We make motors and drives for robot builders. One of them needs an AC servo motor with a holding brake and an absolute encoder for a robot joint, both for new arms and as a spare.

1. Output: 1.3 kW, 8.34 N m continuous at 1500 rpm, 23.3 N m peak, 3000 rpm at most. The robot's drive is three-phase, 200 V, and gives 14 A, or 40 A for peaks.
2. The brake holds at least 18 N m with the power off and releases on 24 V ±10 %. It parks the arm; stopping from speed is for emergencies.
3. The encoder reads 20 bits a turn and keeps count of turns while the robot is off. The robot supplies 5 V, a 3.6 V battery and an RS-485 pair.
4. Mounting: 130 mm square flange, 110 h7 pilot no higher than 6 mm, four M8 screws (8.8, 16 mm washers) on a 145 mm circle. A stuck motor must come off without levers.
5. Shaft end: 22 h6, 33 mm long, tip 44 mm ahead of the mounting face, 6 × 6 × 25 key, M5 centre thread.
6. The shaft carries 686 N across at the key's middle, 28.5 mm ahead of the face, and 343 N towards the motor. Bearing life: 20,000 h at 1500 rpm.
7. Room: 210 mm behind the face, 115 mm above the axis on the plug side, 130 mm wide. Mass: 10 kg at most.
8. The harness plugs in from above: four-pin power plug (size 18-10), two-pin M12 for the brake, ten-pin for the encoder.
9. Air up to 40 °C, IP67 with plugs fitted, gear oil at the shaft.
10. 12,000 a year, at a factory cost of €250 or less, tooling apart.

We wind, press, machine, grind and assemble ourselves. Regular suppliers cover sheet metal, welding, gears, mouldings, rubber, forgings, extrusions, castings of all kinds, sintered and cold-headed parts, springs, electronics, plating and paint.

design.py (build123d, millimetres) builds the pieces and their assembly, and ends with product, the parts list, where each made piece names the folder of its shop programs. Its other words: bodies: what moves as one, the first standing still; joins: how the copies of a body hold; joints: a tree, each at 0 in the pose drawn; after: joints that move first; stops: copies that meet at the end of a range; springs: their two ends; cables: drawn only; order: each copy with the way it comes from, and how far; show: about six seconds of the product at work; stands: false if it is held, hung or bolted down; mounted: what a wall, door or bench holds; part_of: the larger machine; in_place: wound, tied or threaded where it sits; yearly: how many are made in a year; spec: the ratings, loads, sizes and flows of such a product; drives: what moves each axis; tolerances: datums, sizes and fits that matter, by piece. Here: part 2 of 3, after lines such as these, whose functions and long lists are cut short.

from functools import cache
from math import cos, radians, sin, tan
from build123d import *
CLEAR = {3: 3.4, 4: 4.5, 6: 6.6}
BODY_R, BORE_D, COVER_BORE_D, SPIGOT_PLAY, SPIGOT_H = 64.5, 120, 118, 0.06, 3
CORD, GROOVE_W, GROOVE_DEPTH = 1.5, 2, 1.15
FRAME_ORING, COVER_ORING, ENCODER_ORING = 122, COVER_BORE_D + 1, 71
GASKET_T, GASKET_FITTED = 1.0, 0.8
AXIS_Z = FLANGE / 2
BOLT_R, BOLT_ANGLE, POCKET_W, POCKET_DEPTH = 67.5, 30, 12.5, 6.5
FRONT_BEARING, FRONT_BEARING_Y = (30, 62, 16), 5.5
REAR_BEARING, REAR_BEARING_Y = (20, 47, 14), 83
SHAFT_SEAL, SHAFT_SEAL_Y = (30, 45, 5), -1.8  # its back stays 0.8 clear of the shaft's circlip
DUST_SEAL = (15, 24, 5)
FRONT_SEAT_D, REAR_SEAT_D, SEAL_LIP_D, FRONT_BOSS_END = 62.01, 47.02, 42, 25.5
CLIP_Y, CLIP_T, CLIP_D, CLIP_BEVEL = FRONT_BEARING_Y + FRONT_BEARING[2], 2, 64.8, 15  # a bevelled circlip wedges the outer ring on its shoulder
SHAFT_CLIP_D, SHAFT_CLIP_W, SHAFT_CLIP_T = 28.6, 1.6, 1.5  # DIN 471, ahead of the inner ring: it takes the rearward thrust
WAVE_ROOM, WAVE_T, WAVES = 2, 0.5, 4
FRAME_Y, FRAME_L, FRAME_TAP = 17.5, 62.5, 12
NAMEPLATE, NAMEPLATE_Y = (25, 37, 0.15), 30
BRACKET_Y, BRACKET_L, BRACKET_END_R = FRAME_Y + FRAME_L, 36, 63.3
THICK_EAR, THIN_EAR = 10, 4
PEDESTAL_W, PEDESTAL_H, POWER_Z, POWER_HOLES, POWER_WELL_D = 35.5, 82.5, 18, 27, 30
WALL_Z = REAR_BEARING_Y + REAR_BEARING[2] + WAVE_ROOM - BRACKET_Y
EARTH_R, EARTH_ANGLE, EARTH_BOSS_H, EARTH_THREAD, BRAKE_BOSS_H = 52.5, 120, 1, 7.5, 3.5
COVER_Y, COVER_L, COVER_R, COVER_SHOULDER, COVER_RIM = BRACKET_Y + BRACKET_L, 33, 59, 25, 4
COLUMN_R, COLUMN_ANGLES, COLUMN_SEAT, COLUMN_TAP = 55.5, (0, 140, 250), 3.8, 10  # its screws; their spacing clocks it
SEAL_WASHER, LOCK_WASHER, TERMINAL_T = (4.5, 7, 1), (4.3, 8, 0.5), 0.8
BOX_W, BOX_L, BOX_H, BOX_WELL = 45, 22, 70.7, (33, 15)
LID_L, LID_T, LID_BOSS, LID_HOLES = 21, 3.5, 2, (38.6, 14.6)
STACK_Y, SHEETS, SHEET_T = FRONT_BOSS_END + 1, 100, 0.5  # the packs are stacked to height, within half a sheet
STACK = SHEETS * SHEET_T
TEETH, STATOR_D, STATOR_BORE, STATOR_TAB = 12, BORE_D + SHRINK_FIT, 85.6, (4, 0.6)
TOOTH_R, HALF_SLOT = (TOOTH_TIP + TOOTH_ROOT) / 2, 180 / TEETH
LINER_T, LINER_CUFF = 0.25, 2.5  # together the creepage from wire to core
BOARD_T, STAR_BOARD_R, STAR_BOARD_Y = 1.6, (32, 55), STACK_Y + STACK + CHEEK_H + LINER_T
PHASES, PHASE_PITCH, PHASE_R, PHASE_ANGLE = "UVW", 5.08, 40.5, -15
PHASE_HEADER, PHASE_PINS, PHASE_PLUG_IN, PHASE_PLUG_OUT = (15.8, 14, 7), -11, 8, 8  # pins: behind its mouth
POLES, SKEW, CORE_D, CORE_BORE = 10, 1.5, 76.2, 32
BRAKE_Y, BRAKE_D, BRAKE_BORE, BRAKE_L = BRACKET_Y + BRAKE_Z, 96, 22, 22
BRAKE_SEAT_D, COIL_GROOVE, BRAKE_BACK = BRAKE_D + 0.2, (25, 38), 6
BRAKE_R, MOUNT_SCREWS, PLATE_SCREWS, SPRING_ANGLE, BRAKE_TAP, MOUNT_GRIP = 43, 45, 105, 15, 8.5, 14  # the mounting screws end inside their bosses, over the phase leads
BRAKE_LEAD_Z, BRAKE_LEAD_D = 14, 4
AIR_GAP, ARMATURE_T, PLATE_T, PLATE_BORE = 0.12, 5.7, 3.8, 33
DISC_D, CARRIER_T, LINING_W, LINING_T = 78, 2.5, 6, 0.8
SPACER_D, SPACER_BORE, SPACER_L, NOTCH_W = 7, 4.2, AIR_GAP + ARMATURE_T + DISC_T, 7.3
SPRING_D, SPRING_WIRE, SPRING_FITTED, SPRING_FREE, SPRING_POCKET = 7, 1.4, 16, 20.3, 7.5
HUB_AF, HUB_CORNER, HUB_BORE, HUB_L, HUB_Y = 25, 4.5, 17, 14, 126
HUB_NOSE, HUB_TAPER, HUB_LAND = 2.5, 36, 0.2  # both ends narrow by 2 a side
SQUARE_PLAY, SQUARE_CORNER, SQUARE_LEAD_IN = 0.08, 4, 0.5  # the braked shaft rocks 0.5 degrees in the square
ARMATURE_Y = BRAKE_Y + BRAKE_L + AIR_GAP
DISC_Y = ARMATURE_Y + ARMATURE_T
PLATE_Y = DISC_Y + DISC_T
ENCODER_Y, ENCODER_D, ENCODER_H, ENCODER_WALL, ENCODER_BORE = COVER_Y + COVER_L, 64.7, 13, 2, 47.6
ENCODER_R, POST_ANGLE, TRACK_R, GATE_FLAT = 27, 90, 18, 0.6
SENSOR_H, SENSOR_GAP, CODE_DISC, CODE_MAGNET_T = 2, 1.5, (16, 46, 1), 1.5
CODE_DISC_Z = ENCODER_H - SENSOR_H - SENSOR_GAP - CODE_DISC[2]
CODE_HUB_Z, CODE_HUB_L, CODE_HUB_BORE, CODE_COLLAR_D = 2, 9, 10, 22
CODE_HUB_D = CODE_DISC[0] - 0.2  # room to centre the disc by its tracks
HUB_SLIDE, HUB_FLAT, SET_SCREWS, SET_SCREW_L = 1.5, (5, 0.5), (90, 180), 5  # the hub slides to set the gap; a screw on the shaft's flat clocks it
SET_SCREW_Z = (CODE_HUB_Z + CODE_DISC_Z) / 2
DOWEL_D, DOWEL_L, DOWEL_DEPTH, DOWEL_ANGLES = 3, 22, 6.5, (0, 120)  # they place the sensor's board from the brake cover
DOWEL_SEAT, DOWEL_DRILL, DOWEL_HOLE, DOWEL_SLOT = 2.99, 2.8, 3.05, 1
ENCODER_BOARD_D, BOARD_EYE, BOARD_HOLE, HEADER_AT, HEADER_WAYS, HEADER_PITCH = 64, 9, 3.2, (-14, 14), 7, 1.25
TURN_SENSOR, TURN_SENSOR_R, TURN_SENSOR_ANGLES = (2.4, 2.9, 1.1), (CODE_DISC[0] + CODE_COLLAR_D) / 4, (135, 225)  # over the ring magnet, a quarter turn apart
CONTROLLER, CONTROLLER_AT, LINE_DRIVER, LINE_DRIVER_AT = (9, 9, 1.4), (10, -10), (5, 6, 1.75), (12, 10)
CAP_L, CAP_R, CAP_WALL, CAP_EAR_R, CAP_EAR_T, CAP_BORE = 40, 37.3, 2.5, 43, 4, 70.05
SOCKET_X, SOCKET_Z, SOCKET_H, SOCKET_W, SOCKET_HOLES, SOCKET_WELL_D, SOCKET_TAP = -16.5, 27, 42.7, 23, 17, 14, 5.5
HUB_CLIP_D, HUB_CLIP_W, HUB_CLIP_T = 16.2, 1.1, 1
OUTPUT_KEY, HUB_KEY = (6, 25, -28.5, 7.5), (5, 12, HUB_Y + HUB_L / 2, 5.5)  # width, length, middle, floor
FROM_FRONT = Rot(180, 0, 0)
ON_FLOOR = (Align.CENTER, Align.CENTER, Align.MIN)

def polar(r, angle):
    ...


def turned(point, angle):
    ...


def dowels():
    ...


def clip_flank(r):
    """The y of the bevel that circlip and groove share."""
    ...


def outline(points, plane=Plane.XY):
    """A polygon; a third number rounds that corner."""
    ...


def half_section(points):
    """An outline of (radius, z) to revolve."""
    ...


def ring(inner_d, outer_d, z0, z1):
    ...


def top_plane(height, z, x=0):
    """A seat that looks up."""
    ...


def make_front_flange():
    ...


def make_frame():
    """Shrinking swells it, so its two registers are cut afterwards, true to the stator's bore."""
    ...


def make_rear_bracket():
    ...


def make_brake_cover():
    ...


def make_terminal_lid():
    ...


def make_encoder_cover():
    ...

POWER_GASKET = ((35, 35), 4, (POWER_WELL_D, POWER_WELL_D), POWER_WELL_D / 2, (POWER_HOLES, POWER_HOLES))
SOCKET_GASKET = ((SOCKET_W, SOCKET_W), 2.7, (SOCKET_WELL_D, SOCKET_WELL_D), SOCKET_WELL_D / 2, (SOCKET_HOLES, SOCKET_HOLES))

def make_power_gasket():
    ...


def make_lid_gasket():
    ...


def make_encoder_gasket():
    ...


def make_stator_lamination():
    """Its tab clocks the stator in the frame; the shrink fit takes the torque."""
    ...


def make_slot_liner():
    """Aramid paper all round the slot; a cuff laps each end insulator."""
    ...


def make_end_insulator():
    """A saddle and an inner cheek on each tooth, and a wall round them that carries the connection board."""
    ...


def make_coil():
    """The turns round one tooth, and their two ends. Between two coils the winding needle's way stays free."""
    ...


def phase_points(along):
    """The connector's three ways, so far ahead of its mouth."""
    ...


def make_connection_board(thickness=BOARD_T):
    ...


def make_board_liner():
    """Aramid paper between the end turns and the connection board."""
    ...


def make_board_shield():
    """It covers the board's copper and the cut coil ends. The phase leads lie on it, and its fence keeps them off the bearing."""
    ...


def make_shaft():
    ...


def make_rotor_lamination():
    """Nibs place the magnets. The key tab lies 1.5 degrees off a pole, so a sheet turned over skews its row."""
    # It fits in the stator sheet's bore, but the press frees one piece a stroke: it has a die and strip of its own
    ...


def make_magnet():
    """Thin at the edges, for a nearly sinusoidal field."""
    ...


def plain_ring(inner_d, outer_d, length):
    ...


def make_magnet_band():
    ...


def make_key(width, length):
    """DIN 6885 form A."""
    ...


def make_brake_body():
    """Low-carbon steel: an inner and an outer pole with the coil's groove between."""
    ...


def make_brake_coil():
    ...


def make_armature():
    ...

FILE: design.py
def make_brake_plate():
    with BuildPart() as plate:
        with BuildSketch():
            Circle(BRAKE_D / 2)
            Circle(PLATE_BORE / 2, mode=Mode.SUBTRACT)
            with PolarLocations(BRAKE_R, 3, PLATE_SCREWS):
                Circle(CLEAR[4] / 2, mode=Mode.SUBTRACT)
        extrude(amount=PLATE_T)
    return plate.part


def make_friction_disc():
    """The steel carrier of the two linings."""
    with BuildPart() as disc:
        with BuildSketch():
            Circle(DISC_D / 2)
            RectangleRounded(HUB_AF + SQUARE_PLAY, HUB_AF + SQUARE_PLAY, SQUARE_CORNER, rotation=45, mode=Mode.SUBTRACT)
        extrude(amount=CARRIER_T)
        chamfer([edge for face in disc.faces().filter_by(Axis.Z) for edge in face.inner_wires()[0].edges()], SQUARE_LEAD_IN)
    return disc.part


def make_brake_lining():
    return plain_ring(DISC_D - 2 * LINING_W, DISC_D, LINING_T)


def make_brake_hub(stock=0.0):
    """Its tapered ends lift the disc to the centre and turn it on to the square. stock: what is ground off bore and flats."""
    with BuildPart() as hub:
        with BuildSketch(Plane.XY.offset(HUB_NOSE)):
            RectangleRounded(HUB_AF + 2 * stock, HUB_AF + 2 * stock, HUB_CORNER + 3 * stock, rotation=45)
        extrude(amount=HUB_L - 2 * HUB_NOSE)
        with BuildSketch(Plane.XY.offset(HUB_L - HUB_NOSE)):
            RectangleRounded(HUB_AF - 2 * HUB_LAND, HUB_AF - 2 * HUB_LAND, HUB_CORNER - HUB_LAND, rotation=45)
        nose = extrude(amount=HUB_NOSE, taper=HUB_TAPER)
        mirror(nose, Plane.XY.offset(HUB_L / 2))
        with BuildSketch():
            Circle(HUB_BORE / 2 - stock)
            Rectangle(HUB_KEY[0], HUB_BORE / 2 + 2.3, align=(Align.CENTER, Align.MIN))  # keyway to DIN 6885, JS9
        extrude(amount=HUB_L, mode=Mode.SUBTRACT)
    return hub.part


def make_brake_spacer():
    with BuildPart() as spacer:
        Cylinder(SPACER_D / 2, SPACER_L, align=ON_FLOOR)
        chamfer(spacer.edges().filter_by(GeomType.CIRCLE), 0.3)
        Hole(SPACER_BORE / 2)
    return spacer.part


def make_brake_spring():
    return plain_ring(SPRING_D - 2 * SPRING_WIRE, SPRING_D, SPRING_FITTED)


# ---------------------------------------------------------------- encoder

def code_hub_profile():
    """(radius, z) of the hub's outside, from its rear end to its mouth."""
    r, collar, seat = CODE_HUB_D / 2, CODE_COLLAR_D / 2, CODE_DISC_Z - CODE_HUB_Z
    return [(r - 0.3, CODE_HUB_L), (r, CODE_HUB_L - 0.3), (r, seat), (collar, seat), (collar, 0.3), (collar - 0.3, 0)]


def make_encoder_hub():
    r = CODE_HUB_BORE / 2
    with BuildPart() as hub:
        revolve(half_section([*code_hub_profile(), (r + 0.3, 0), (r, 0.3), (r, CODE_HUB_L)]), Axis.Z)
        for angle in SET_SCREWS:  # tapped M3
            with Locations(Rot(0, 0, angle) * Pos(0, 0, SET_SCREW_Z - CODE_HUB_Z) * Rot(0, 90, 0)):
                Cylinder(1.5, CODE_COLLAR_D, align=ON_FLOOR, mode=Mode.SUBTRACT)
    return hub.part


def make_encoder_body():
    """A wall round the disc, with three posts that carry the board."""
    r, wall, bore = ENCODER_D / 2, ENCODER_WALL, ENCODER_BORE / 2
    with BuildPart() as body:
        revolve(half_section([(bore, 0), (r, 0), (r - 0.25, ENCODER_H), (r - wall + 0.15, ENCODER_H), (r - wall - 0.1, wall, 0.8), (bore + 0.1, wall)]), Axis.Z)
        flat = [(-r - 1, 0), (GATE_FLAT - r, 0), (GATE_FLAT + 0.25 - r, ENCODER_H), (-r - 1, ENCODER_H)]  # room for the gate's vestige
        extrude(outline(flat, Plane.YZ), amount=r, both=True, mode=Mode.SUBTRACT)
        with BuildSketch(Plane.XY.offset(wall / 2)):
            with PolarLocations(ENCODER_R + 1, 3, POST_ANGLE):
                SlotCenterToCenter(2, 6.2)
        extrude(amount=ENCODER_H - wall / 2, taper=0.7)
        with PolarLocations(ENCODER_R, 3, POST_ANGLE):
            Cone(CLEAR[3] / 2 + 0.05, CLEAR[3] / 2 - 0.1, ENCODER_H, align=ON_FLOOR, mode=Mode.SUBTRACT)
        with Locations(*dowels()):
            Cone(CLEAR[3] / 2 + 0.1, CLEAR[3] / 2, wall, align=ON_FLOOR, mode=Mode.SUBTRACT)
    return body.part


def make_encoder_board():
    with BuildPart() as board:
        with BuildSketch():
            Circle(ENCODER_BOARD_D / 2)
            Circle(BOARD_EYE / 2, mode=Mode.SUBTRACT)  # a dial gauge reaches the hub through it
            with PolarLocations(ENCODER_R, 3, POST_ANGLE):
                Circle(BOARD_HOLE / 2, mode=Mode.SUBTRACT)
            with Locations(dowels()[0]):  # a hole beside the sensor, and a slot that points at it
                Circle(DOWEL_HOLE / 2, mode=Mode.SUBTRACT)
            with Locations(dowels()[1]):
                SlotCenterToCenter(DOWEL_SLOT, DOWEL_HOLE, rotation=sum(DOWEL_ANGLES) / 2 + 90, mode=Mode.SUBTRACT)
        extrude(amount=BOARD_T)
    return board.part


# ---------------------------------------------------------------- bought parts

def make_bearing_ring(size, outer):
    """One ring of a sealed ball bearing; the outer one carries balls and seals."""
    bore, outside, width = size
    a, b = bore / 2, outside / 2
    split, shield = a + 0.32 * (b - a), b - 0.25 * (b - a)
    with BuildPart() as part:
        if outer:
            revolve(half_section([(split + 0.05, 0.6), (shield, 0.6), (shield, 0), (b, 0, 1), (b, width, 1), (shield, width), (shield, width - 0.6), (split + 0.05, width - 0.6)]), Axis.Z)
        else:
            revolve(half_section([(a, 0, 1), (split, 0), (split, width), (a, width, 1)]), Axis.Z)
        with Locations((0, 0, width / 2)):  # the row of balls, and its raceway
            Torus((a + b) / 2, 0.3 * (b - a) - 0.02 * outer, mode=Mode.ADD if outer else Mode.SUBTRACT)
    return part.part


def make_lip_seal(size):
    """Its steel case faces z = 0."""
    a, b, width = size[0] / 2, size[1] / 2, size[2]
    step = a + 0.62 * (b - a)
    with BuildPart() as seal:
        revolve(half_section([
            (b, 0, 0.3), (b, width), (b - 0.8, width), (b - 0.8, 1.6), (a + 1.6, 1.6), (a + 1.6, width - 0.8), (a + 0.5, width - 0.8), (a, width - 1.6),
            (a + 0.7, 0), (step - 0.9, 0), (step - 0.9, 0.9), (step, 0.9), (step, 0)]), Axis.Z)
    return seal.part


def make_shaft_seal():
    """Its open side, at z = 0, faces the reducer's oil: the lip with its spring, and round it the steel case's cap."""
    a, b, width = SHAFT_SEAL[0] / 2, SHAFT_SEAL[1] / 2, SHAFT_SEAL[2]
    cap = a + 0.62 * (b - a)
    with BuildPart() as seal:
        revolve(half_section([
            (b, 0), (b, width, 0.3), (a + 0.7, width), (a, 1.6), (a + 0.5, 0.8), (cap - 0.9, 0.8), (cap - 0.9, 2.4), (a + 1.6, 2.4), (a + 1.6, width - 1.6),
            (b - 0.5, width - 1.6), (b - 0.5, 1.3), (cap, 1.3), (cap, 0.8), (b - 0.5, 0.8), (b - 0.5, 0)]), Axis.Z)
    return seal.part


def make_circlip(inner_d, outer_d, thickness, ear_r):
    """DIN 471 or 472; the ears lie on the radius ear_r."""
    width = (outer_d - inner_d) / 2
    with BuildPart() as clip:
        with BuildSketch():
            Circle(outer_d / 2)
            Circle(inner_d / 2, mode=Mode.SUBTRACT)
            with Locations(*[polar(ear_r, 270 + side * 75 * width / ear_r) for side in (1, -1)]):
                Circle(0.6 * width)
                Circle(0.25 * width, mode=Mode.SUBTRACT)
            Rectangle(1.2 * width, outer_d, align=(Align.CENTER, Align.MAX), mode=Mode.SUBTRACT)
        extrude(amount=thickness)
    return clip.part


def make_bevelled_circlip():
    mouth, rim = FRONT_SEAT_D / 2, CLIP_D / 2 + 1
    with BuildPart() as clip:
        add(make_circlip(57.4, CLIP_D, CLIP_T, 28.5))
        revolve(half_section([(mouth, CLIP_T), (rim, clip_flank(rim) - CLIP_Y), (rim, CLIP_T)]), Axis.Z, mode=Mode.SUBTRACT)
    return clip.part


def make_wave_washer():
    """It presses with 115 N, and is drawn 0.15 into the bearing and the bracket."""
    rise = (WAVE_ROOM + 0.3 - WAVE_T) / 2
    rims = [Edge.make_spline([Vector(*polar(r, a), rise - 0.15 + rise * cos(radians(WAVES * a))) for a in range(0, 360, 15)], periodic=True) for r in (20.2, 23.2)]
    with BuildPart() as washer:
        add(Solid.extrude(Face.make_surface_from_curves(*rims), (0, 0, WAVE_T)))
    return washer.part


def make_oring(bore):
    with BuildPart() as oring:
        Torus((bore + CORD) / 2, CORD / 2)
    return oring.part


def make_cap_screw(size, length):
    """ISO 4762."""
    head, key = {4: (7, 3), 6: (10, 5)}[size]
    with BuildPart() as screw:
        revolve(half_section([(0, -length), (0.4 * size, -length), (size / 2, 0.1 * size - length), (size / 2, 0), (head / 2, 0), (head / 2, size, 0.1 * size), (0, size)]), Axis.Z)
        with BuildSketch(Plane.XY.offset(size)):
            RegularPolygon(key / 2, 6, major_radius=False)
        extrude(amount=-0.55 * size, mode=Mode.SUBTRACT)
    return screw.part


def make_pan_screw(size, length):
    """ISO 7045."""
    head, high = (8, 3.1) if size == 4 else (5.6, 2.4)
    with BuildPart() as screw:
        revolve(half_section([(0, -length), (0.38 * size, -length), (size / 2, 0.12 * size - length), (size / 2, 0), (head / 2, 0), (head / 2, high, 0.6 * high), (0, high)]), Axis.Z)
        with BuildSketch(Plane.XY.offset(high)):
            Rectangle(size, 0.25 * size)
            Rectangle(0.25 * size, size)
        extrude(amount=-0.6 * high, mode=Mode.SUBTRACT)
    return screw.part


def make_set_screw(size, length):
    """ISO 4026."""
    with BuildPart() as screw:
        revolve(half_section([(0, -length), (0.38 * size, -length), (size / 2, 0.12 * size - length), (size / 2, 0), (0, 0)]), Axis.Z)
        with BuildSketch():
            RegularPolygon(size / 4, 6, major_radius=False)
        extrude(amount=-0.65 * size, mode=Mode.SUBTRACT)
    return screw.part


def make_dowel():
    """ISO 2338."""
    with BuildPart() as dowel:
        Cylinder(DOWEL_D / 2, DOWEL_L, align=ON_FLOOR)
        chamfer(dowel.edges().filter_by(GeomType.CIRCLE), 0.3)
    return dowel.part


BARB_H, BARB_W, BARB_AT, BARB_L = 0.35, 3, 2.5, 2  # a plug's catch, so far inside its header's mouth


def barb(seat):
    """A ramp on the seat, which the plug enters along its y."""
    ramp = outline([(BARB_AT, -0.1), (BARB_AT + BARB_L, -0.1), (BARB_AT + BARB_L, 0), (BARB_AT, BARB_H)], Plane.YZ)
    return seat * extrude(ramp, amount=BARB_W / 2, both=True, mode=Mode.PRIVATE)


def barb_window(seat):
    return seat * Pos(0, BARB_AT - 0.05, -0.1) * Box(BARB_W + 0.4, BARB_L + 0.4, 2, align=(Align.CENTER, Align.MIN, Align.MIN), mode=Mode.PRIVATE)


PHASE_CATCH = Plane((0, 0, PHASE_HEADER[2] - 1), x_dir=(-1, 0, 0), z_dir=(0, 0, 1))


def phase_nose(play=0.0):
    """The outline on which the phase plug and its header mate; one cut corner keys it."""
    x, low, high = PHASE_HEADER[0] / 2 - 1 + play, 1 - play, PHASE_HEADER[2] - 1 + play
    return outline([(-x, low), (x, low), (x, high - 1.5), (x - 1.5, high), (-x, high)], Plane.XZ)


PHASE_PIN_W, PHASE_SOCKET_D, PHASE_WAYS = 1.1, 2.8, [(k * PHASE_PITCH, 0, PHASE_HEADER[2] / 2) for k in (-1, 0, 1)]


@cache
def make_phase_pin():
    """A square pin, bent down through the board."""
    half, tip, foot = PHASE_PIN_W / 2, -2, -PHASE_HEADER[2] / 2 - BOARD_T - 0.8
    back, front = PHASE_PINS - half, PHASE_PINS + half
    with BuildPart() as pin:
        extrude(outline([(tip, half), (back, half, PHASE_PIN_W), (back, foot), (front, foot), (front, -half), (tip, -half)], Plane.YZ), amount=half, both=True)
    return pin.part


def make_phase_socket():
    """It is crimped on its lead, and springs on to its pin."""
    with BuildPart() as socket:
        with BuildSketch(Plane.XZ.offset(PHASE_PLUG_IN)):
            Circle(PHASE_SOCKET_D / 2)
        extrude(amount=-PHASE_PLUG_IN - PHASE_PLUG_OUT)
        Box(PHASE_PIN_W, PHASE_PLUG_IN, PHASE_PIN_W, align=(Align.CENTER, Align.MAX, Align.CENTER), mode=Mode.SUBTRACT)
    return socket.part


def make_phase_header():
    """Its mouth is at the origin and looks along y."""
    with BuildPart() as header:
        Box(*PHASE_HEADER, align=(Align.CENTER, Align.MAX, Align.MIN))
        extrude(phase_nose(0.02), amount=PHASE_PLUG_IN, dir=(0, -1, 0), mode=Mode.SUBTRACT)
        add(barb_window(PHASE_CATCH), mode=Mode.SUBTRACT)
        with Locations(*PHASE_WAYS):
            add(make_phase_pin(), mode=Mode.SUBTRACT)
    return header.part


def make_phase_plug():
    width, _, height = PHASE_HEADER
    with BuildPart() as plug:
        extrude(phase_nose(), amount=PHASE_PLUG_IN, dir=(0, -1, 0))
        add(barb(PHASE_CATCH))
        with Locations((0, 0, 0.5)):
            Box(width - 1, PHASE_PLUG_OUT, height - 1, align=(Align.CENTER, Align.MIN, Align.MIN))
        with Locations(*PHASE_WAYS):
            Cylinder(PHASE_SOCKET_D / 2, PHASE_PLUG_IN + PHASE_PLUG_OUT, rotation=(90, 0, 0), mode=Mode.SUBTRACT)
    return plug.part


POWER_FLANGE_T, POWER_PINS, CUP_Z, INSERT_Z = 3, 6.8, -9, 7


def make_power_receptacle():
    """Waterproof box receptacle with the outline of MS3102, shell 18, with its 1 1/8-18 UNEF coupling thread and insert."""
    pitch, crest, root, top = 25.4 / 18, 14.3, 13.5, 21.2
    # The thread's turns are drawn as rings
    thread = [p for k in range(10) for z in [5.5 + k * pitch] for p in ((root, z), (crest, z + 0.4 * pitch), (crest, z + 0.55 * pitch), (root, z + 0.9 * pitch))]
    with BuildPart() as shell:
        with BuildSketch():
            RectangleRounded(*POWER_GASKET[0], POWER_GASKET[1])
            with GridLocations(POWER_HOLES, POWER_HOLES, 2, 2):
                Circle(1.6, mode=Mode.SUBTRACT)
        extrude(amount=POWER_FLANGE_T)
        revolve(half_section([(0, -5), (12.5, -5), (12.5, 1), (13.9, 1), (13.9, 5), *thread, (13.3, top - 1.2), (13.3, top, 0.3), (12, top, 0.3), (12, INSERT_Z), (0, INSERT_Z)]), Axis.Z)
        with Locations((-11.8, 0, INSERT_Z)):  # polarising key
            Box(2, 1.6, top - 8, align=ON_FLOOR)
        with GridLocations(POWER_PINS, POWER_PINS, 2, 2):
            Hole(1.2)
    return shell.part


def make_power_pin():
    """The insert holds it between its solder cup and its collar."""
    with BuildPart() as pin:
        revolve(half_section([(0, CUP_Z), (1.8, CUP_Z), (1.8, -5), (1.2, -5), (1.2, INSERT_Z), (1.7, INSERT_Z), (1.2, INSERT_Z + 1.2), (1.2, 19.4, 1.1), (0, 19.4)]), Axis.Z)
    return pin.part


def make_brake_receptacle():
    """M12 panel receptacle, two pins."""
    with BuildPart() as shell:
        revolve(half_section([(0, -6), (6, -6), (6, 12, 0.4), (4.4, 12), (4.4, 4), (0, 4)]), Axis.Z)
        with BuildSketch():
            RegularPolygon(7, 6, major_radius=False)
        extrude(amount=3)
        with Locations((-2.5, 0, -10), (2.5, 0, -10)):
            Cylinder(0.6, 20, align=ON_FLOOR)
    return shell.part


def make_varistor():
    """Its legs lie on the brake receptacle's two contacts."""
    with BuildPart() as varistor:
        with Locations((0, 4.9, -7)):
            Cylinder(3.7, 2.6, rotation=(90, 0, 0))
        with Locations((-2.5, 0, -2.8), (2.5, 0, -2.8)):
            with Locations((0, 0.9, 0)):
                Cylinder(0.3, 2, align=ON_FLOOR)
            with Locations((0, 3, 0)):
                Box(0.6, 4.2, 0.6, align=ON_FLOOR)
            with Locations((0, 4.9, -2.4)):
                Box(0.6, 0.6, 3, align=ON_FLOOR)
    return varistor.part


BRAKE_HEADER, BRAKE_HEADER_Z, BRAKE_PLUG_IN, BRAKE_PLUG_OUT = (10, 6, 8), -11.5, 5, 3
BRAKE_CATCH = Plane((0, 0.8 - BRAKE_HEADER[1] / 2, 0), x_dir=(1, 0, 0), z_dir=(0, -1, 0))


def brake_nose(play=0.0):
    """The outline on which the brake's plug and its header mate; one cut corner keys it."""
    x, y = BRAKE_HEADER[0] / 2 - 0.8 + play, BRAKE_HEADER[1] / 2 - 0.8 + play
    return outline([(-x, -y), (x, -y), (x, y - 1.2), (x - 1.2, y), (-x, y)])


def make_brake_header():
    """It hangs on the brake receptacle's two contacts, mouth down."""
    with BuildPart() as header:
        Box(*BRAKE_HEADER, align=ON_FLOOR)
        extrude(brake_nose(0.02), amount=BRAKE_PLUG_IN, mode=Mode.SUBTRACT)
        add(barb_window(BRAKE_CATCH), mode=Mode.SUBTRACT)
        with Locations((-2.5, 0, BRAKE_HEADER[2]), (2.5, 0, BRAKE_HEADER[2])):
            Hole(0.65, 1)
    return header.part


def make_brake_plug():
    with BuildPart() as plug:
        extrude(brake_nose(), amount=BRAKE_PLUG_IN)
        add(barb(BRAKE_CATCH))
        Box(*BRAKE_HEADER[:2], BRAKE_PLUG_OUT, align=(Align.CENTER, Align.CENTER, Align.MAX))
    return plug.part


SOCKET_FLANGE_T = 2.5


def make_encoder_receptacle():
    """Ten-pin box receptacle, shell 10."""
    with BuildPart() as shell:
        with BuildSketch():
            RectangleRounded(*SOCKET_GASKET[0], SOCKET_GASKET[1])
            with GridLocations(SOCKET_HOLES, SOCKET_HOLES, 2, 2):
                Circle(1.6, mode=Mode.SUBTRACT)
        extrude(amount=SOCKET_FLANGE_T)
        revolve(half_section([(0, -4), (6, -4), (6, 1), (7.2, 1), (7.2, 9), (7.8, 9), (7.8, 10.5), (7.2, 11), (7.2, 14, 0.4), (6, 14), (6, 5), (0, 5)]), Axis.Z)
        with Locations((0, 0, 5)):
            with PolarLocations(3.8, 8):
                Cylinder(0.4, 7, align=ON_FLOOR)
            with PolarLocations(1.3, 2):
                Cylinder(0.4, 7, align=ON_FLOOR)
    return shell.part


def make_earth_terminal():
    with BuildPart() as terminal:
        with BuildSketch():
            Circle(4)
            Rectangle(8, 4, align=(Align.MIN, Align.CENTER))
            Circle(2.15, mode=Mode.SUBTRACT)
        extrude(amount=TERMINAL_T)
        with Locations((9.5, 0, 1.8)):
            Cylinder(1.8, 6, rotation=(0, 90, 0))
    return terminal.part


def make_photodiode_array():
    with BuildPart() as sensor:
        Box(5, 5, SENSOR_H - 0.5, align=ON_FLOOR)
        Box(4.6, 4, SENSOR_H, align=ON_FLOOR)
    return sensor.part


def make_chip(width, length, height):
    """Its legs are drawn as part of the block."""
    with BuildPart() as chip:
        Box(width, length, height, align=ON_FLOOR)
    return chip.part


def make_header():
    """Molex PicoBlade 53398-0771, simplified."""
    row = HEADER_PITCH * (HEADER_WAYS - 1)
    with BuildPart() as header:
        Box(row + 3, 3.6, 4.2, align=ON_FLOOR)
        with Locations((0, 0, 1)):
            Box(row + 1.9, 2.6, 5, align=ON_FLOOR, mode=Mode.SUBTRACT)
            with Locations((0, 1.5, 0)):
                Box(row - 2, 1, 5, align=ON_FLOOR, mode=Mode.SUBTRACT)
    return header.part


def make_plug():
    """Molex PicoBlade 51021-0700, simplified."""
    row = HEADER_PITCH * (HEADER_WAYS - 1)
    with BuildPart() as plug:
        Box(row + 1.8, 2.5, 5, align=ON_FLOOR)
        with Locations((0, 1.4, 0)):  # key
            Box(row - 2.2, 0.6, 5, align=ON_FLOOR)
    return plug.part


def make_nameplate():
    width, length, film = NAMEPLATE
    with BuildPart() as plate:
        revolve(ring(2 * BODY_R, 2 * (BODY_R + film), 0, length), Axis.Z)
        with BuildSketch(top_plane(BODY_R - 5, length / 2)):
            RectangleRounded(width, length - 0.2, 1)
        extrude(amount=10, mode=Mode.INTERSECT)
    return plate.part


# ---------------------------------------------------------------- places

MOTOR = Plane((0, 0, AXIS_Z), x_dir=(-1, 0, 0), z_dir=(0, 1, 0)).location
FORWARD, REARWARD, UP, DOWN = [0, -1, 0], [0, 1, 0], [0, 0, 1], [0, 0, -1]


def at(y, r=0, angle=0):
    """A place y behind the mounting face, r from the axis."""
    return MOTOR * Rot(0, 0, angle) * Pos(r, 0, y)


def around(y, r, count, angle=0):
    return [at(y, r, angle + k * 360 / count) for k in range(count)]


def on_top(height, y, x=0):
    return MOTOR * top_plane(height, y, x).location


def corners(place, pitches, z):
    return [place * Pos(i * pitches[0] / 2, j * pitches[1] / 2, z) for i in (-1, 1) for j in (-1, 1)]


def spot(x, height, y):
    """A point of the motor's own frame, in the product's."""
    return [-x, y, AXIS_Z + height]


POWER_Y, LID_Y, SOCKET_Y = BRACKET_Y + POWER_Z, COVER_Y + BOX_L / 2, ENCODER_Y + SOCKET_Z
POWER_SEAT = on_top(PEDESTAL_H + GASKET_FITTED, POWER_Y)
LID_SEAT = on_top(BOX_H + GASKET_FITTED, LID_Y)
SOCKET_SEAT = on_top(SOCKET_H + GASKET_FITTED, SOCKET_Y, SOCKET_X)
UNDER_SEAT = Pos(0, 0, -(GASKET_T + GASKET_FITTED) / 2)
EARTH_Y = BRACKET_Y + WALL_Z - EARTH_BOSS_H
EARTH_SEAT = at(EARTH_Y, EARTH_R, EARTH_ANGLE) * Rot(0, 0, -90) * FROM_FRONT
PAD_Y = STAR_BOARD_Y + BOARD_T
PHASE_SEAT = at(PAD_Y, PHASE_R, PHASE_ANGLE)
SET_SCREW_SEATS = [at(ENCODER_Y + SET_SCREW_Z, CODE_HUB_BORE / 2 - flat + SET_SCREW_L, angle) * Rot(0, 90, 0) for angle, flat in zip(SET_SCREWS, (HUB_FLAT[1], 0))]
ENCODER_BOARD_Y = ENCODER_Y + ENCODER_H
HEADER_SEAT = at(ENCODER_BOARD_Y + BOARD_T) * Pos(*HEADER_AT)
ROW = SHEETS // 2

if __name__ == "__main__":
    stator_lamination, rotor_lamination = make_stator_lamination(), make_rotor_lamination()
    liner, insulator, coil, magnet, pin = make_slot_liner(), make_end_insulator(), make_coil(), make_magnet(), make_power_pin()
    spring, spacer, frame_oring, seal_washer = make_brake_spring(), make_brake_spacer(), make_oring(FRAME_ORING), plain_ring(*SEAL_WASHER)
    m6x20, m4x20, m4x16 = make_cap_screw(6, 20), make_cap_screw(4, 20), make_cap_screw(4, 16)
    m3x20, m3x10, m3x8 = make_pan_screw(3, 20), make_pan_screw(3, 10), make_pan_screw(3, 8)
    lining, set_screw, dowel, phase_socket = make_brake_lining(), make_set_screw(3, SET_SCREW_L), make_dowel(), make_phase_socket()
    assembly = Compound(children=[
        at(0) * make_front_flange(),  # Front flange-1
        at(FRAME_Y) * make_frame(),  # Frame-1
        at(BRACKET_Y) * make_rear_bracket(),  # Rear bracket-1
        at(COVER_Y) * make_brake_cover(),  # Brake cover-1
        at(ENCODER_Y) * make_encoder_cover(),  # Encoder cover-1
        at(NAMEPLATE_Y) * make_nameplate(),  # Nameplate-1
        *[place * FROM_FRONT * m6x20 for place in around(POCKET_DEPTH, BOLT_R, 4, BOLT_ANGLE)],  # Frame screw
        *[place * m6x20 for place in around(BRACKET_Y + THICK_EAR, BOLT_R, 4, BOLT_ANGLE)],  # Frame screw
        *[at(COVER_Y + COLUMN_SEAT, COLUMN_R, angle) * seal_washer for angle in COLUMN_ANGLES],  # Seal washer
        *[at(COVER_Y + COLUMN_SEAT + SEAL_WASHER[2], COLUMN_R, angle) * m4x16 for angle in COLUMN_ANGLES],  # Cover screw, thread lock
        *[place * m3x10 for place in around(ENCODER_Y + CAP_EAR_T, CAP_EAR_R, 4)],  # Encoder screw, thread lock
        *[at(y) * frame_oring for y in (FRAME_Y - GROOVE_DEPTH / 2, BRACKET_Y + GROOVE_DEPTH / 2)],  # Frame O-ring
        at(COVER_Y + GROOVE_DEPTH / 2) * make_oring(COVER_ORING),  # Cover O-ring-1
        at(ENCODER_Y - GROOVE_DEPTH / 2) * make_oring(ENCODER_ORING),  # Encoder O-ring-1
        *[at(STACK_Y + k * SHEET_T) * stator_lamination for k in range(SHEETS)],  # Stator lamination
        *[place * liner for place in around(STACK_Y - LINER_CUFF, 0, TEETH, HALF_SLOT)],  # Slot liner
        at(STACK_Y) * FROM_FRONT * insulator,  # End insulator-1
        at(STACK_Y + STACK) * insulator,  # End insulator-2
        *[place * coil for place in around(STACK_Y + STACK / 2, TOOTH_R, TEETH)],  # Stator coil
        at(STAR_BOARD_Y - LINER_T) * make_board_liner(),  # Board liner-1
        at(STAR_BOARD_Y) * make_connection_board(),  # Connection board-1
        at(PAD_Y) * make_board_shield(),  # Board shield-1
        PHASE_SEAT * make_phase_header(),  # Phase header-1
        *[PHASE_SEAT * Pos(way) * make_phase_pin() for way in PHASE_WAYS],  # Phase pin
        PHASE_SEAT * make_phase_plug(),  # Phase plug-1

        *[PHASE_SEAT * Pos(way) * phase_socket for way in PHASE_WAYS],  # Phase socket
        at(0) * make_shaft(),  # Shaft-1
        *[at(STACK_Y + k * SHEET_T) * rotor_lamination for k in range(ROW)],  # Rotor lamination
        *[at(STACK_Y + (k + 1) * SHEET_T) * Rot(0, 180, 0) * rotor_lamination for k in range(ROW, SHEETS)],  # Rotor lamination
        *[place * magnet for place in around(STACK_Y + 0.1, 0, POLES, 90 + SKEW)],  # Rotor magnet
        *[place * magnet for place in around(STACK_Y + STACK / 2 + 0.1, 0, POLES, 90 - SKEW)],  # Rotor magnet
        at(STACK_Y) * make_magnet_band(),  # Magnet band-1
        on_top(OUTPUT_KEY[3], OUTPUT_KEY[2]) * make_key(*OUTPUT_KEY[:2]),  # Output key-1
        on_top(HUB_KEY[3], HUB_KEY[2]) * make_key(*HUB_KEY[:2]),  # Hub key-1
        at(FRONT_BEARING_Y) * make_bearing_ring(FRONT_BEARING, False),  # Front bearing inner ring-1
        at(FRONT_BEARING_Y) * make_bearing_ring(FRONT_BEARING, True),  # Front bearing outer ring-1
        at(REAR_BEARING_Y) * make_bearing_ring(REAR_BEARING, False),  # Rear bearing inner ring-1
        at(REAR_BEARING_Y) * make_bearing_ring(REAR_BEARING, True),  # Rear bearing outer ring-1
        at(CLIP_Y) * make_bevelled_circlip(),  # Bearing circlip-1
        at(FRONT_BEARING_Y - SHAFT_CLIP_T) * make_circlip(SHAFT_CLIP_D, 35.6, SHAFT_CLIP_T, 17.5),  # Shaft circlip-1
        at(REAR_BEARING_Y + REAR_BEARING[2]) * make_wave_washer(),  # Wave washer-1
        at(SHAFT_SEAL_Y) * make_shaft_seal(),  # Shaft seal-1
        at(ENCODER_Y) * FROM_FRONT * make_lip_seal(DUST_SEAL),  # Dust seal-1
        at(BRAKE_Y) * make_brake_body(),  # Brake body-1
        at(BRAKE_Y + BRAKE_BACK) * make_brake_coil(),  # Brake coil-1
        *[place * spring for place in around(ARMATURE_Y - SPRING_FITTED, BRAKE_R, 6, SPRING_ANGLE)],  # Brake spring
        *[place * spacer for place in around(BRAKE_Y + BRAKE_L, BRAKE_R, 3, PLATE_SCREWS)],  # Brake spacer
        at(ARMATURE_Y) * make_armature(),  # Brake armature-1
        at(DISC_Y + LINING_T) * make_friction_disc(),  # Friction disc-1
        *[at(y) * lining for y in (DISC_Y, PLATE_Y - LINING_T)],  # Brake lining
        at(PLATE_Y) * make_brake_plate(),  # Brake plate-1
        *[place * m4x20 for place in around(PLATE_Y + PLATE_T, BRAKE_R, 3, PLATE_SCREWS)],  # Brake screw, thread lock
        *[place * m4x20 for place in around(BRAKE_Y + MOUNT_GRIP, BRAKE_R, 3, MOUNT_SCREWS)],  # Brake screw, thread lock
        at(HUB_Y) * make_brake_hub(),  # Brake hub-1
        at(HUB_Y + HUB_L) * make_circlip(HUB_CLIP_D, 20.8, HUB_CLIP_T, 10.4),  # Hub circlip-1
        at(ENCODER_Y) * make_encoder_body(),  # Encoder body-1
        *[at(ENCODER_Y - DOWEL_DEPTH, ENCODER_R, angle) * dowel for angle in DOWEL_ANGLES],  # Encoder dowel
        at(ENCODER_Y + CODE_HUB_Z) * make_encoder_hub(),  # Encoder hub-1
        at(ENCODER_Y + CODE_DISC_Z) * plain_ring(*CODE_DISC),  # Code disc-1
        at(ENCODER_Y + CODE_DISC_Z + CODE_DISC[2]) * plain_ring(CODE_DISC[0], CODE_COLLAR_D, CODE_MAGNET_T),  # Counter magnet-1
        *[place * set_screw for place in SET_SCREW_SEATS],  # Hub screw, thread lock
        at(ENCODER_BOARD_Y) * make_encoder_board(),  # Encoder board-1
        at(ENCODER_BOARD_Y, TRACK_R) * FROM_FRONT * make_photodiode_array(),  # Photodiode array-1
        *[at(ENCODER_BOARD_Y, TURN_SENSOR_R, angle) * FROM_FRONT * make_chip(*TURN_SENSOR) for angle in TURN_SENSOR_ANGLES],  # Turn sensor
        at(ENCODER_BOARD_Y + BOARD_T) * Pos(*CONTROLLER_AT) * make_chip(*CONTROLLER),  # Encoder controller-1
        at(ENCODER_BOARD_Y + BOARD_T) * Pos(*LINE_DRIVER_AT) * make_chip(*LINE_DRIVER),  # Line driver-1
        *[place * m3x20 for place in around(ENCODER_BOARD_Y + BOARD_T, ENCODER_R, 3, POST_ANGLE)],  # Board screw, thread lock
        HEADER_SEAT * make_header(),  # Encoder header-1
        HEADER_SEAT * Pos(0, 0, 1) * make_plug(),  # Encoder plug-1
        POWER_SEAT * UNDER_SEAT * make_power_gasket(),  # Power gasket-1
        POWER_SEAT * make_power_receptacle(),  # Power receptacle-1
        *[place * pin for place in corners(POWER_SEAT, (POWER_PINS, POWER_PINS), 0)],  # Power pin
        *[place * m3x10 for place in corners(POWER_SEAT, POWER_GASKET[4], POWER_FLANGE_T)],  # Terminal screw, thread lock
        EARTH_SEAT * make_earth_terminal(),  # Earth terminal-1
        EARTH_SEAT * Pos(0, 0, TERMINAL_T) * plain_ring(*LOCK_WASHER),  # Lock washer-1
        EARTH_SEAT * Pos(0, 0, TERMINAL_T + LOCK_WASHER[2]) * make_pan_screw(4, 8),  # Earth screw-1
        LID_SEAT * UNDER_SEAT * make_lid_gasket(),  # Lid gasket-1
        LID_SEAT * make_terminal_lid(),  # Terminal lid-1
        LID_SEAT * Pos(0, 0, LID_T + LID_BOSS) * make_brake_receptacle(),  # Brake receptacle-1
        LID_SEAT * make_varistor(),  # Varistor-1
        LID_SEAT * Pos(0, 0, BRAKE_HEADER_Z) * make_brake_header(),  # Brake header-1
        LID_SEAT * Pos(0, 0, BRAKE_HEADER_Z) * make_brake_plug(),  # Brake plug-1
        *[place * m3x10 for place in corners(LID_SEAT, LID_HOLES, LID_T)],  # Terminal screw, thread lock
        SOCKET_SEAT * UNDER_SEAT * make_encoder_gasket(),  # Encoder gasket-1
        SOCKET_SEAT * make_encoder_receptacle(),  # Encoder receptacle-1
        *[place * m3x8 for place in corners(SOCKET_SEAT, SOCKET_GASKET[4], SOCKET_FLANGE_T)],  # Receptacle screw, thread lock
    ])


def copies(name, last, first=1):
    return [f"{name}-{k}" for k in range(first, last + 1)]


def made(folder, material, finish, **more):
    return {"folder": folder, "material": material, "finish": finish, **more}


def bought(name, material, finish, **more):
    return {"bought": name, "material": material, "finish": finish, **more}


def put(names, way, travel):
    return {"put": [names] if isinstance(names, str) else names, "from": way, "travel": travel}


def drawing(face, register, *features):
    """Points on the two datums, and what is held closer than the general class."""
    return {"general": "ISO 2768-mK", "datums": [face, register] if register else [face], "features": list(features)}


def below(d, z):
    return [0, -d / 2, z]


def fit(d, z, size, **more):
    return {"at": below(d, z), "size": size, **more}


def level(d, z, place):
    return {"at": below(d, z), "place": place}


def flats(across, z, place):
    """The four sides of the brake's square."""
    return [{"at": [*polar(across / 2, angle), z], "place": place} for angle in range(45, 360, 90)]


def lead(d, finish, *way):
    """A wire through points of the motor's own frame, each with its heading."""
    return {"d": d, "finish": finish, "through": [["frame", spot(*point), [-heading[0], heading[2], heading[1]]] for point, heading in way]}


def on_circle(r, angle, y, way=1):
    """A point of a wire that runs round the axis."""
    return (*polar(r, angle), y), (*polar(way, angle + 90), 0)


def way_of(angle):
    """The product's direction of an angle about the axis."""
    x, y = polar(1, angle)
    return [-x, 0, y]


def to_cup(x, cup):
    """Up the duct and into a solder cup of the power receptacle."""
    return ((x, DUCT_FOOT, BOW_Y), RISE), ((cup[0] * PIN, CUP_H, POWER_Y + cup[1] * PIN), RISE)


def phase_way(k, last, x, cup):
    """From the plug in a bow over the shield. The bow lets the plug go in while the bracket stands 35 off."""
    r = PHASE_R + (k - 1) * PHASE_PITCH + 1
    start = (*phase_points(PHASE_PLUG_OUT)[k], BOW_Y), (*polar(1, PHASE_ANGLE + 90), 0)
    return start, *[on_circle(r, angle, BOW_Y) for angle in (last - 45, last - 22, last)], *to_cup(x, cup)


def earth_way():
    start = (*turned((EARTH_R, -12.5), EARTH_ANGLE), EARTH_Y - 1.8), (*polar(1, EARTH_ANGLE - 90), 0)
    return start, ((-7, DUCT_FOOT + 3, EARTH_Y - 2.2), (0.4, 1, 0.1)), ((-PIN, CUP_H, POWER_Y + PIN), RISE)


def brake_way(side):
    """Out of the magnet body, through a loop beside it, and up to its plug; the loop lets the plug come out of the terminal box."""
    r, turn, back = BRAKE_D / 2 + 4.6, 90 - side * 28, LID_Y + 0.5
    return (((0.8 * side, COIL_GROOVE[1] - 0.2, BRAKE_LEAD_Y), RISE), ((0.8 * side, BRAKE_D / 2, BRAKE_LEAD_Y), RISE),
            on_circle(r, 90 - side * 6.5, BRAKE_LEAD_Y, -side), on_circle(r, turn, BRAKE_LEAD_Y, -side),
            ((*polar(r, turn - side * 6), (BRAKE_LEAD_Y + back) / 2), BACK), on_circle(r, turn, back, side), on_circle(r, 90 - side * 8, back, side),
            ((2.5 * side, BRAKE_PLUG_H, LID_Y), RISE))


def encoder_way(k):
    """From the plug through a loop in the cover, long enough to plug in with the cover off."""
    x, near, far = HEADER_AT[0] + HEADER_PITCH * (k - (HEADER_WAYS - 1) / 2), PLUG_TOP + 3.4, PLUG_TOP + 10.4
    return (((x, HEADER_AT[1], PLUG_TOP), BACK), ((x, HEADER_AT[1] - 3.4, near), SINK), ((x, -15, near), SINK), ((x, -18.5, (near + far) / 2), BACK),
            ((x, -15, far), RISE), ((x, 11, far), RISE), ((SOCKET_X + 1.3 * (k - 3), 27, SOCKET_Y + 1), (0, 1, -0.25)),
            ((SOCKET_X + 1.3 * (k - 3), SOCKET_H + GASKET_FITTED - 4, SOCKET_Y), RISE))


BLACK = "#1c1d1c paint"
STATOR_SHEETS, ROTOR_SHEETS = copies("Stator lamination", SHEETS), copies("Rotor lamination", SHEETS)
LINERS, INSULATORS = copies("Slot liner", TEETH), copies("End insulator", 2)
COILS, MAGNETS = copies("Stator coil", TEETH), copies("Rotor magnet", 2 * POLES)
POWER_PARTS = ["Power receptacle-1", *copies("Power pin", 4)]
FRONT_6206, REAR_6204 = "ball bearing 6206-2RS 30x62x16", "ball bearing 6204-2RS 20x47x14"
POWER_INLET = "waterproof receptacle CE05-2A18-10PD with sealed insert, IP67, 4 pins, 23 A 500 V"
PHASE_INLET = "keyed right-angle power header, 3 ways, pitch 5.08, 20 A 600 V, high-temperature polyamide"
PHASE_OUTLET = "keyed latching power plug, 3 ways, pitch 5.08, 20 A 600 V, high-temperature polyamide"
BACK, RISE, SINK = (0, 0, 1), (0, 1, 0), (0, -1, 0)
CUP_H, PIN = PEDESTAL_H + GASKET_FITTED + CUP_Z, POWER_PINS / 2
BOW_Y, DUCT_FOOT = PAD_Y + PHASE_HEADER[2] / 2, 57
BRAKE_LEAD_Y, BRAKE_PLUG_H = BRAKE_Y + BRAKE_LEAD_Z, BOX_H + GASKET_FITTED + BRAKE_HEADER_Z - BRAKE_PLUG_OUT
PLUG_TOP = ENCODER_BOARD_Y + BOARD_T + 6
LININGS, HUB_SCREWS, DOWELS = copies("Brake lining", 2), copies("Hub screw, thread lock", 2), copies("Encoder dowel", 2)

product = {
    "name": "AC servo motor 1.3 kW with brake and absolute encoder",
    "yearly": 12000,
    "pieces": {
        "Front flange": made("front_flange", "aluminium A380", "aluminium", inside=BLACK),  # painted black all over but for its machined faces
        "Frame": made("frame", "aluminium 6063-T6", BLACK),
        "Rear bracket": made("rear_bracket", "aluminium A380", BLACK),
        "Brake cover": made("brake_cover", "aluminium A380", BLACK),
        "Encoder cover": made("encoder_cover", "aluminium A380", BLACK),
        "Terminal lid": made("terminal_lid", "aluminium A380", BLACK),
        "Power gasket": made("power_gasket", "rubber NBR", "black rubber"),
        "Lid gasket": made("lid_gasket", "rubber NBR", "black rubber"),
        "Encoder gasket": made("encoder_gasket", "rubber NBR", "black rubber"),
        "Stator lamination": made("stator_lamination", "electrical steel M400-50A", "steel"),
        "End insulator": made("end_insulator", "PPS-GF40", "#c9b994 plastic"),
        "Connection board": made("connection_board", "FR4", "green plastic"),
        "Board shield": made("board_shield", "PPS-GF40", "#c9b994 plastic"),
        "Shaft": made("shaft", "steel C45", "steel"),
        "Rotor lamination": made("rotor_lamination", "electrical steel M400-50A", "steel"),
        "Brake body": made("brake_body", "mild steel S235", "blackened steel"),
        "Brake spring": made("brake_spring", "spring steel", "steel"),
        "Brake spacer": made("brake_spacer", "free-cutting steel 11SMnPb30", "steel"),
        "Brake armature": made("brake_armature", "mild steel S235", "steel"),
        "Friction disc": made("friction_disc", "mild steel S235", "steel"),
        "Brake plate": made("brake_plate", "mild steel S235", "steel"),
        "Brake hub": made("brake_hub", "sintered steel", "steel"),
        "Encoder body": made("encoder_body", "PPS-GF40", "#3a3a3a plastic"),
        "Encoder hub": made("encoder_hub", "aluminium 6061-T6", "aluminium"),
        "Encoder board": made("encoder_board", "FR4", "green plastic"),
        # Only the wire and the tape are bought: coils and band are wound in the shop
        "Stator coil": bought("enamelled copper wire 0.95 mm, class 200, 40 turns", "copper", "copper", grams=40),  # neighbours in series are wound in opposite senses
        "Brake coil": bought("self-bonding copper wire 0.355 mm, 1210 turns, 24 V 14 W", "copper", "copper", grams=212),
        "Brake lining": bought("non-asbestos friction lining for holding brakes, 78x66x0.8, static friction 0.35 to 0.45", "friction lining", "#5a4632 plastic", grams=2.2),
        "Magnet band": bought("glass-fibre banding tape 0.2 mm", "glass fibre", "#d9c98a plastic", grams=5),
        "Slot liner": bought("aramid paper slot liner 0.25 mm, class H", "aramid paper", "#efe6c8 plastic", grams=0.6),
        "Board liner": bought("aramid paper ring 110x64x0.25, class H", "aramid paper", "#efe6c8 plastic", grams=1.5),
        "Rotor magnet": bought("NdFeB arc magnet N42SH, nickel-plated", "NdFeB", "nickel", grams=13.9),
        "Front bearing inner ring": bought(FRONT_6206, "bearing steel 100Cr6", "steel", grams=60),
        "Front bearing outer ring": bought(FRONT_6206, "bearing steel 100Cr6", "steel", grams=140),
        "Rear bearing inner ring": bought(REAR_6204, "bearing steel 100Cr6", "steel", grams=32),
        "Rear bearing outer ring": bought(REAR_6204, "bearing steel 100Cr6", "steel", grams=74),
        "Bearing circlip": bought("bevelled circlip JB 62x2", "spring steel", "blackened steel", flexible=True),
        "Shaft circlip": bought("circlip DIN 471 30x1.5", "spring steel", "blackened steel", flexible=True),
        "Hub circlip": bought("circlip DIN 471 17x1", "spring steel", "blackened steel", flexible=True),
        "Wave washer": bought("wave spring washer 46.4x40.4x0.5 for a 6204 bearing, four waves, free height 3", "spring steel", "blackened steel", flexible=True),
        "Shaft seal": bought("steel-cased lip seal 30x45x5 FKM", "rubber FKM", "steel", inside="black rubber", grams=10),
        "Dust seal": bought("lip seal 15x24x5 FKM", "rubber FKM", "black rubber", grams=3),
        "Frame O-ring": {"bought": f"ORING {FRAME_ORING}x{CORD}", "material": "rubber FKM"},
        "Cover O-ring": {"bought": f"ORING {COVER_ORING}x{CORD}", "material": "rubber NBR"},
        "Encoder O-ring": {"bought": f"ORING {ENCODER_ORING}x{CORD}", "material": "rubber NBR"},
        "Output key": bought("parallel key DIN 6885 A 6x6x25", "steel C45", "steel"),
        "Hub key": bought("parallel key DIN 6885 A 5x5x12", "steel C45", "steel"),
        "Frame screw": {"bought": "ISO4762 M6x20", "finish": "blackened steel"},
        "Cover screw, thread lock": {"bought": "ISO4762 M4x16", "finish": "blackened steel"},
        "Brake screw, thread lock": {"bought": "ISO4762 M4x20", "finish": "blackened steel"},
        "Hub screw, thread lock": {"bought": "ISO4026 M3x5", "finish": "blackened steel"},
        "Encoder dowel": {"bought": "ISO2338 3x22"},
        "Encoder screw, thread lock": {"bought": "ISO7045 M3x10", "finish": "nickel"},
        "Terminal screw, thread lock": {"bought": "ISO7045 M3x10", "finish": "nickel"},
        "Receptacle screw, thread lock": {"bought": "ISO7045 M3x8", "finish": "nickel"},
        "Earth screw": {"bought": "ISO7045 M4x8", "finish": "nickel"},
        "Board screw, thread lock": {"bought": "ISO7045 M3x20", "finish": "nickel"},
        "Seal washer": bought("bonded sealing washer M4, 4.5x7x1, steel with an NBR lip", "steel", "zinc steel", grams=0.15),  # lip and ring drawn as one
        "Lock washer": bought("serrated lock washer DIN 6798 A 4.3", "spring steel", "zinc steel", grams=0.1),  # drawn flat and without teeth
        "Earth terminal": bought("crimp ring terminal M4, 1.5 mm2", "copper", "tin"),
        "Power receptacle": bought(POWER_INLET, "aluminium", BLACK, grams=30),
        "Power pin": bought(POWER_INLET, "brass", "silver", grams=1.2),
        "Phase header": bought(PHASE_INLET, "PA6", "black plastic", grams=1.5),
        "Phase pin": bought(PHASE_INLET, "brass", "tin", grams=0.2),
        "Phase plug": bought(PHASE_OUTLET, "PA6", "black plastic", grams=1.2),
        "Phase socket": bought(PHASE_OUTLET, "phosphor bronze", "tin", grams=0.4),
        "Brake header": bought("keyed header, 2 ways, pitch 5, 5 A", "PA6", "white plastic", grams=0.6),
        "Brake plug": bought("keyed latching plug, 2 ways, pitch 5, 5 A", "PA6", "white plastic", grams=0.5),
        "Brake receptacle": bought("M12 panel receptacle with O-ring, IP67, 2 pins, 4 A", "brass", "nickel", grams=11, threads=[{"male": True, "d": 12, "pitch": 1, "from": [0, 0, 0], "to": [0, 0, -6]}]),
        "Encoder receptacle": bought("receptacle CM10-R10P, IP67, 10 pins, 3 A", "zinc", BLACK, grams=14),
        "Varistor": bought("disc varistor 7 mm, 68 V", "ceramic", "blue plastic", grams=0.6),
        "Code disc": bought("reflecting chrome-on-glass absolute encoder disc 46x16x1", "glass", "chrome", grams=3.7),
        "Counter magnet": bought("two-pole ferrite ring magnet 22x16x1.5, magnetised through its thickness", "ferrite", "dark grey plastic", grams=1.3),
        "Photodiode array": bought("reflective photodiode array with LED and interpolator, 20 bit, 3.3 V", "glass", "black plastic", grams=0.3),
        "Turn sensor": bought("Hall latch switching at 5 mT, 2.5 to 5 V, SOT-23, 125 C", "glass", "black plastic", grams=0.01),
        "Encoder controller": bought("low-power microcontroller, 32 pins, 3.3 V, 105 C", "glass", "black plastic", grams=0.2),  # it wakes the turn sensors in pulses, to spare the battery
        "Line driver": bought("RS-485 transceiver, half duplex, 3 to 5.5 V, SO-8, 125 C", "glass", "black plastic", grams=0.1),
        "Encoder header": bought("Molex PicoBlade header 53398-0771, 7 ways, 1 A, 105 C", "PA6", "white plastic", grams=0.2),
        "Encoder plug": bought("Molex PicoBlade plug 51021-0700, 7 ways, 1 A, 105 C", "PA6", "white plastic", grams=0.2),
        "Nameplate": bought("self-adhesive polyester label 25x37", "PET", "white plastic", grams=0.2),
    },
    "bodies": {
        "frame": ["Front flange-1"],
        "rotor": ["Shaft-1", *ROTOR_SHEETS, *MAGNETS, "Magnet band-1", "Output key-1", "Hub key-1", "Front bearing inner ring-1", "Rear bearing inner ring-1",
                  "Shaft circlip-1", "Brake hub-1", "Hub circlip-1", "Friction disc-1", *LININGS, "Encoder hub-1", "Code disc-1", "Counter magnet-1", *HUB_SCREWS],
        # The friction disc turns with the rotor, and also floats along its hub by half the air gap
        "armature": ["Brake armature-1"],
    },
    "joins": [
        *[[a, b, "glue"] for sheets in (STATOR_SHEETS, ROTOR_SHEETS) for a, b in zip(sheets, sheets[1:])],  # baked bonding varnish
        *[[sheet, "Frame-1", "press"] for sheet in STATOR_SHEETS],  # the frame is shrunk on, up to its shoulder
        *[[sheet, "Shaft-1", "press"] for sheet in ROTOR_SHEETS],
        [INSULATORS[0], STATOR_SHEETS[0], "glue"], [INSULATORS[1], STATOR_SHEETS[-1], "glue"],  # impregnating varnish
        *[[coil, insulator, "glue"] for coil in COILS for insulator in INSULATORS],
        *[[liner, coil, "glue"] for liner, coil in zip(LINERS, COILS)],
        *[[coil, "Connection board-1", "solder"] for coil in COILS],
        ["Board liner-1", "Connection board-1", "glue"], ["Board shield-1", "Connection board-1", "glue"],
        *[[pin, "Connection board-1", "solder"] for pin in copies("Phase pin", 3)],
        *[[magnet, ROTOR_SHEETS[ROW // 2 + ROW * (k // POLES)], "glue"] for k, magnet in enumerate(MAGNETS)],
        *[["Magnet band-1", magnet, "glue"] for magnet in MAGNETS],
        ["Front bearing inner ring-1", "Shaft-1", "press"], ["Rear bearing inner ring-1", "Shaft-1", "press"],
        ["Output key-1", "Shaft-1", "press"], ["Hub key-1", "Shaft-1", "press"], ["Shaft seal-1", "Front flange-1", "press"], ["Dust seal-1", "Brake cover-1", "press"],
        ["Bearing circlip-1", "Front flange-1", "snap"], ["Shaft circlip-1", "Shaft-1", "snap"], ["Hub circlip-1", "Shaft-1", "snap"],  # sprung into their grooves with pliers
        ["Brake coil-1", "Brake body-1", "glue"],  # potted
        *[[lining, "Friction disc-1", "glue"] for lining in LININGS],  # bonded hot
        *[[dowel, "Brake cover-1", "press"] for dowel in DOWELS],
        ["Code disc-1", "Encoder hub-1", "glue"], ["Counter magnet-1", "Encoder hub-1", "glue"],
        ["Photodiode array-1", "Encoder board-1", "solder"], ["Encoder header-1", "Encoder board-1", "solder"],
        *[[chip, "Encoder board-1", "solder"] for chip in (*copies("Turn sensor", 2), "Encoder controller-1", "Line driver-1")],
        ["Phase plug-1", "Phase header-1", "snap"], ["Brake plug-1", "Brake header-1", "snap"],
        ["Encoder plug-1", "Encoder header-1", "press"],  # held by its contacts and friction ribs
        ["Varistor-1", "Brake receptacle-1", "solder"], ["Brake header-1", "Brake receptacle-1", "solder"], ["Nameplate-1", "Frame-1", "glue"],
    ],
    "joints": [
        {"name": "shaft", "type": "hinge", "on": "frame", "moves": "rotor", "at": spot(0, 0, FRONT_BEARING_Y), "axis": FORWARD, "after": {"brake release": AIR_GAP}},
        {"name": "brake release", "type": "slide", "on": "frame", "moves": "armature", "at": spot(0, 0, ARMATURE_Y), "axis": FORWARD, "range": [0, AIR_GAP]},  # pulled by the brake coil
    ],
    "stops": [
        {"joint": "brake release", "at": 0, "between": ["Brake armature-1", LININGS[0]]},
        {"joint": "brake release", "at": AIR_GAP, "between": ["Brake armature-1", "Brake body-1"]},
    ],
    "springs": [
        {"copy": name, "from": ["frame", spot(*place, ARMATURE_Y - SPRING_FITTED)], "to": ["armature", spot(*place, ARMATURE_Y)]}
        for k, name in enumerate(copies("Brake spring", 6)) for place in [polar(BRAKE_R, SPRING_ANGLE + 60 * k)]
    ],
    "drives": [{"joint": "shaft", "by": ["Stator coil-1", "Rotor magnet-1"], "rated": 8.34, "peak": 23.3, "speed": 18000, "brake": True}],  # 1500 rpm rated, 3000 at most
    # Motor: 200 V three-phase from the robot's drive, 14 A, 40 A at peak; power receptacle, three 1.5 mm2 PTFE leads, phase plug, connection board, coils.
    # Power receptacle, clockwise from its key as the plug sees it: A is U (red), B is V (white), C is W (blue), D is earth.
    # Earth: the receptacle's fourth pin, one 1.5 mm2 lead, the earth screw in the rear bracket.
    # Brake: 24 V, 0.6 A from the controller's brake relay; brake receptacle with its varistor and header, brake plug, two leads, brake coil.
    # Encoder: 5 V, 0.1 A from the drive, 3.6 V from the robot's battery, and an RS-485 pair; encoder receptacle, six leads, plug, board.
    # Shield: a seventh lead and way, to the plated hole under the board's upper screw, and so to the housing.
    # The receptacles get their leads on the bench, with a sleeve over each cup; on the motor they are only plugged in.
    # Fuses, overload protection and the stop circuit are the controller's: it cuts the phases and the brake's supply, and the springs close the brake.
    "cables": [
        lead(2.1, "red plastic", *phase_way(0, 68, -3.4, (-1, -1))),
        lead(2.1, "white plastic", *phase_way(1, 67, 0.5, (1, -1))),
        lead(2.1, "blue plastic", *phase_way(2, 66, 5, (1, 1))),
        lead(2.1, "green plastic", *earth_way()),
        *[lead(1.3, colour, *brake_way(side)) for side, colour in ((1, "red plastic"), (-1, "black plastic"))],
        *[lead(0.9, f"{colour} plastic", *encoder_way(k)) for k, colour in enumerate(("red", "black", "orange", "grey", "blue", "white", "green"))],
    ],
    "order": [
        {"group": "stator core", "steps": [{"put": STATOR_SHEETS[:1]}, *[put(sheet, REARWARD, 2) for sheet in STATOR_SHEETS[1:]]]},  # stacked to height and baked
        {"group": "rotor core", "steps": [{"put": ROTOR_SHEETS[:1]}, *[put(sheet, REARWARD, 2) for sheet in ROTOR_SHEETS[1:]]]},  # two such packs, back to back
        {"group": "star board", "steps": [{"put": ["Connection board-1"]}, put("Board liner-1", FORWARD, 10), put(["Phase header-1", *copies("Phase pin", 3)], REARWARD, 10)]},
        {"group": "stator", "steps": [
            {"put": ["@stator core"]}, put(LINERS, REARWARD, 56), put(INSULATORS[0], FORWARD, 10), put(INSULATORS[1], REARWARD, 10),
            {"put": COILS, "in_place": "wound"}, put("@star board", REARWARD, 10), put("Board shield-1", REARWARD, 15),
            put("Frame-1", FORWARD, 70)]},  # varnished before the frame goes on at 200 C, and its registers cut after
        {"group": "rotor", "steps": [
            {"put": ["Shaft-1"]}, put("@rotor core", REARWARD, 140),
            put(MAGNETS[:POLES], FORWARD, 30), put(MAGNETS[POLES:], REARWARD, 30), {"put": ["Magnet band-1"], "in_place": "wound"},  # then balanced and magnetised
            put(["Rear bearing inner ring-1", "Rear bearing outer ring-1"], REARWARD, 80), put("Hub key-1", UP, 10)]},
        {"group": "magnet", "steps": [{"put": ["Brake body-1"]}, put("Brake coil-1", REARWARD, 20)]},
        {"group": "disc", "steps": [{"put": ["Friction disc-1"]}, put(LININGS[0], FORWARD, 5), put(LININGS[1], REARWARD, 5)]},  # then ground to thickness within 0.01
        {"group": "bracket", "steps": [
            {"put": ["Rear bracket-1"]}, put("Power gasket-1", UP, 20), put(POWER_PARTS, UP, 15), put(copies("Terminal screw, thread lock", 4), UP, 35),
            put("Earth terminal-1", FORWARD, 20), put("Lock washer-1", FORWARD, 20), put("Earth screw-1", FORWARD, 30),
            put("Wave washer-1", FORWARD, 25), put("Frame O-ring-2", FORWARD, 10)]},
        {"group": "cover", "steps": [
            {"put": ["Brake cover-1"]}, put(DOWELS, REARWARD, 10), put("Dust seal-1", REARWARD, 10), put("Cover O-ring-1", FORWARD, 10), put("Encoder O-ring-1", REARWARD, 25)]},
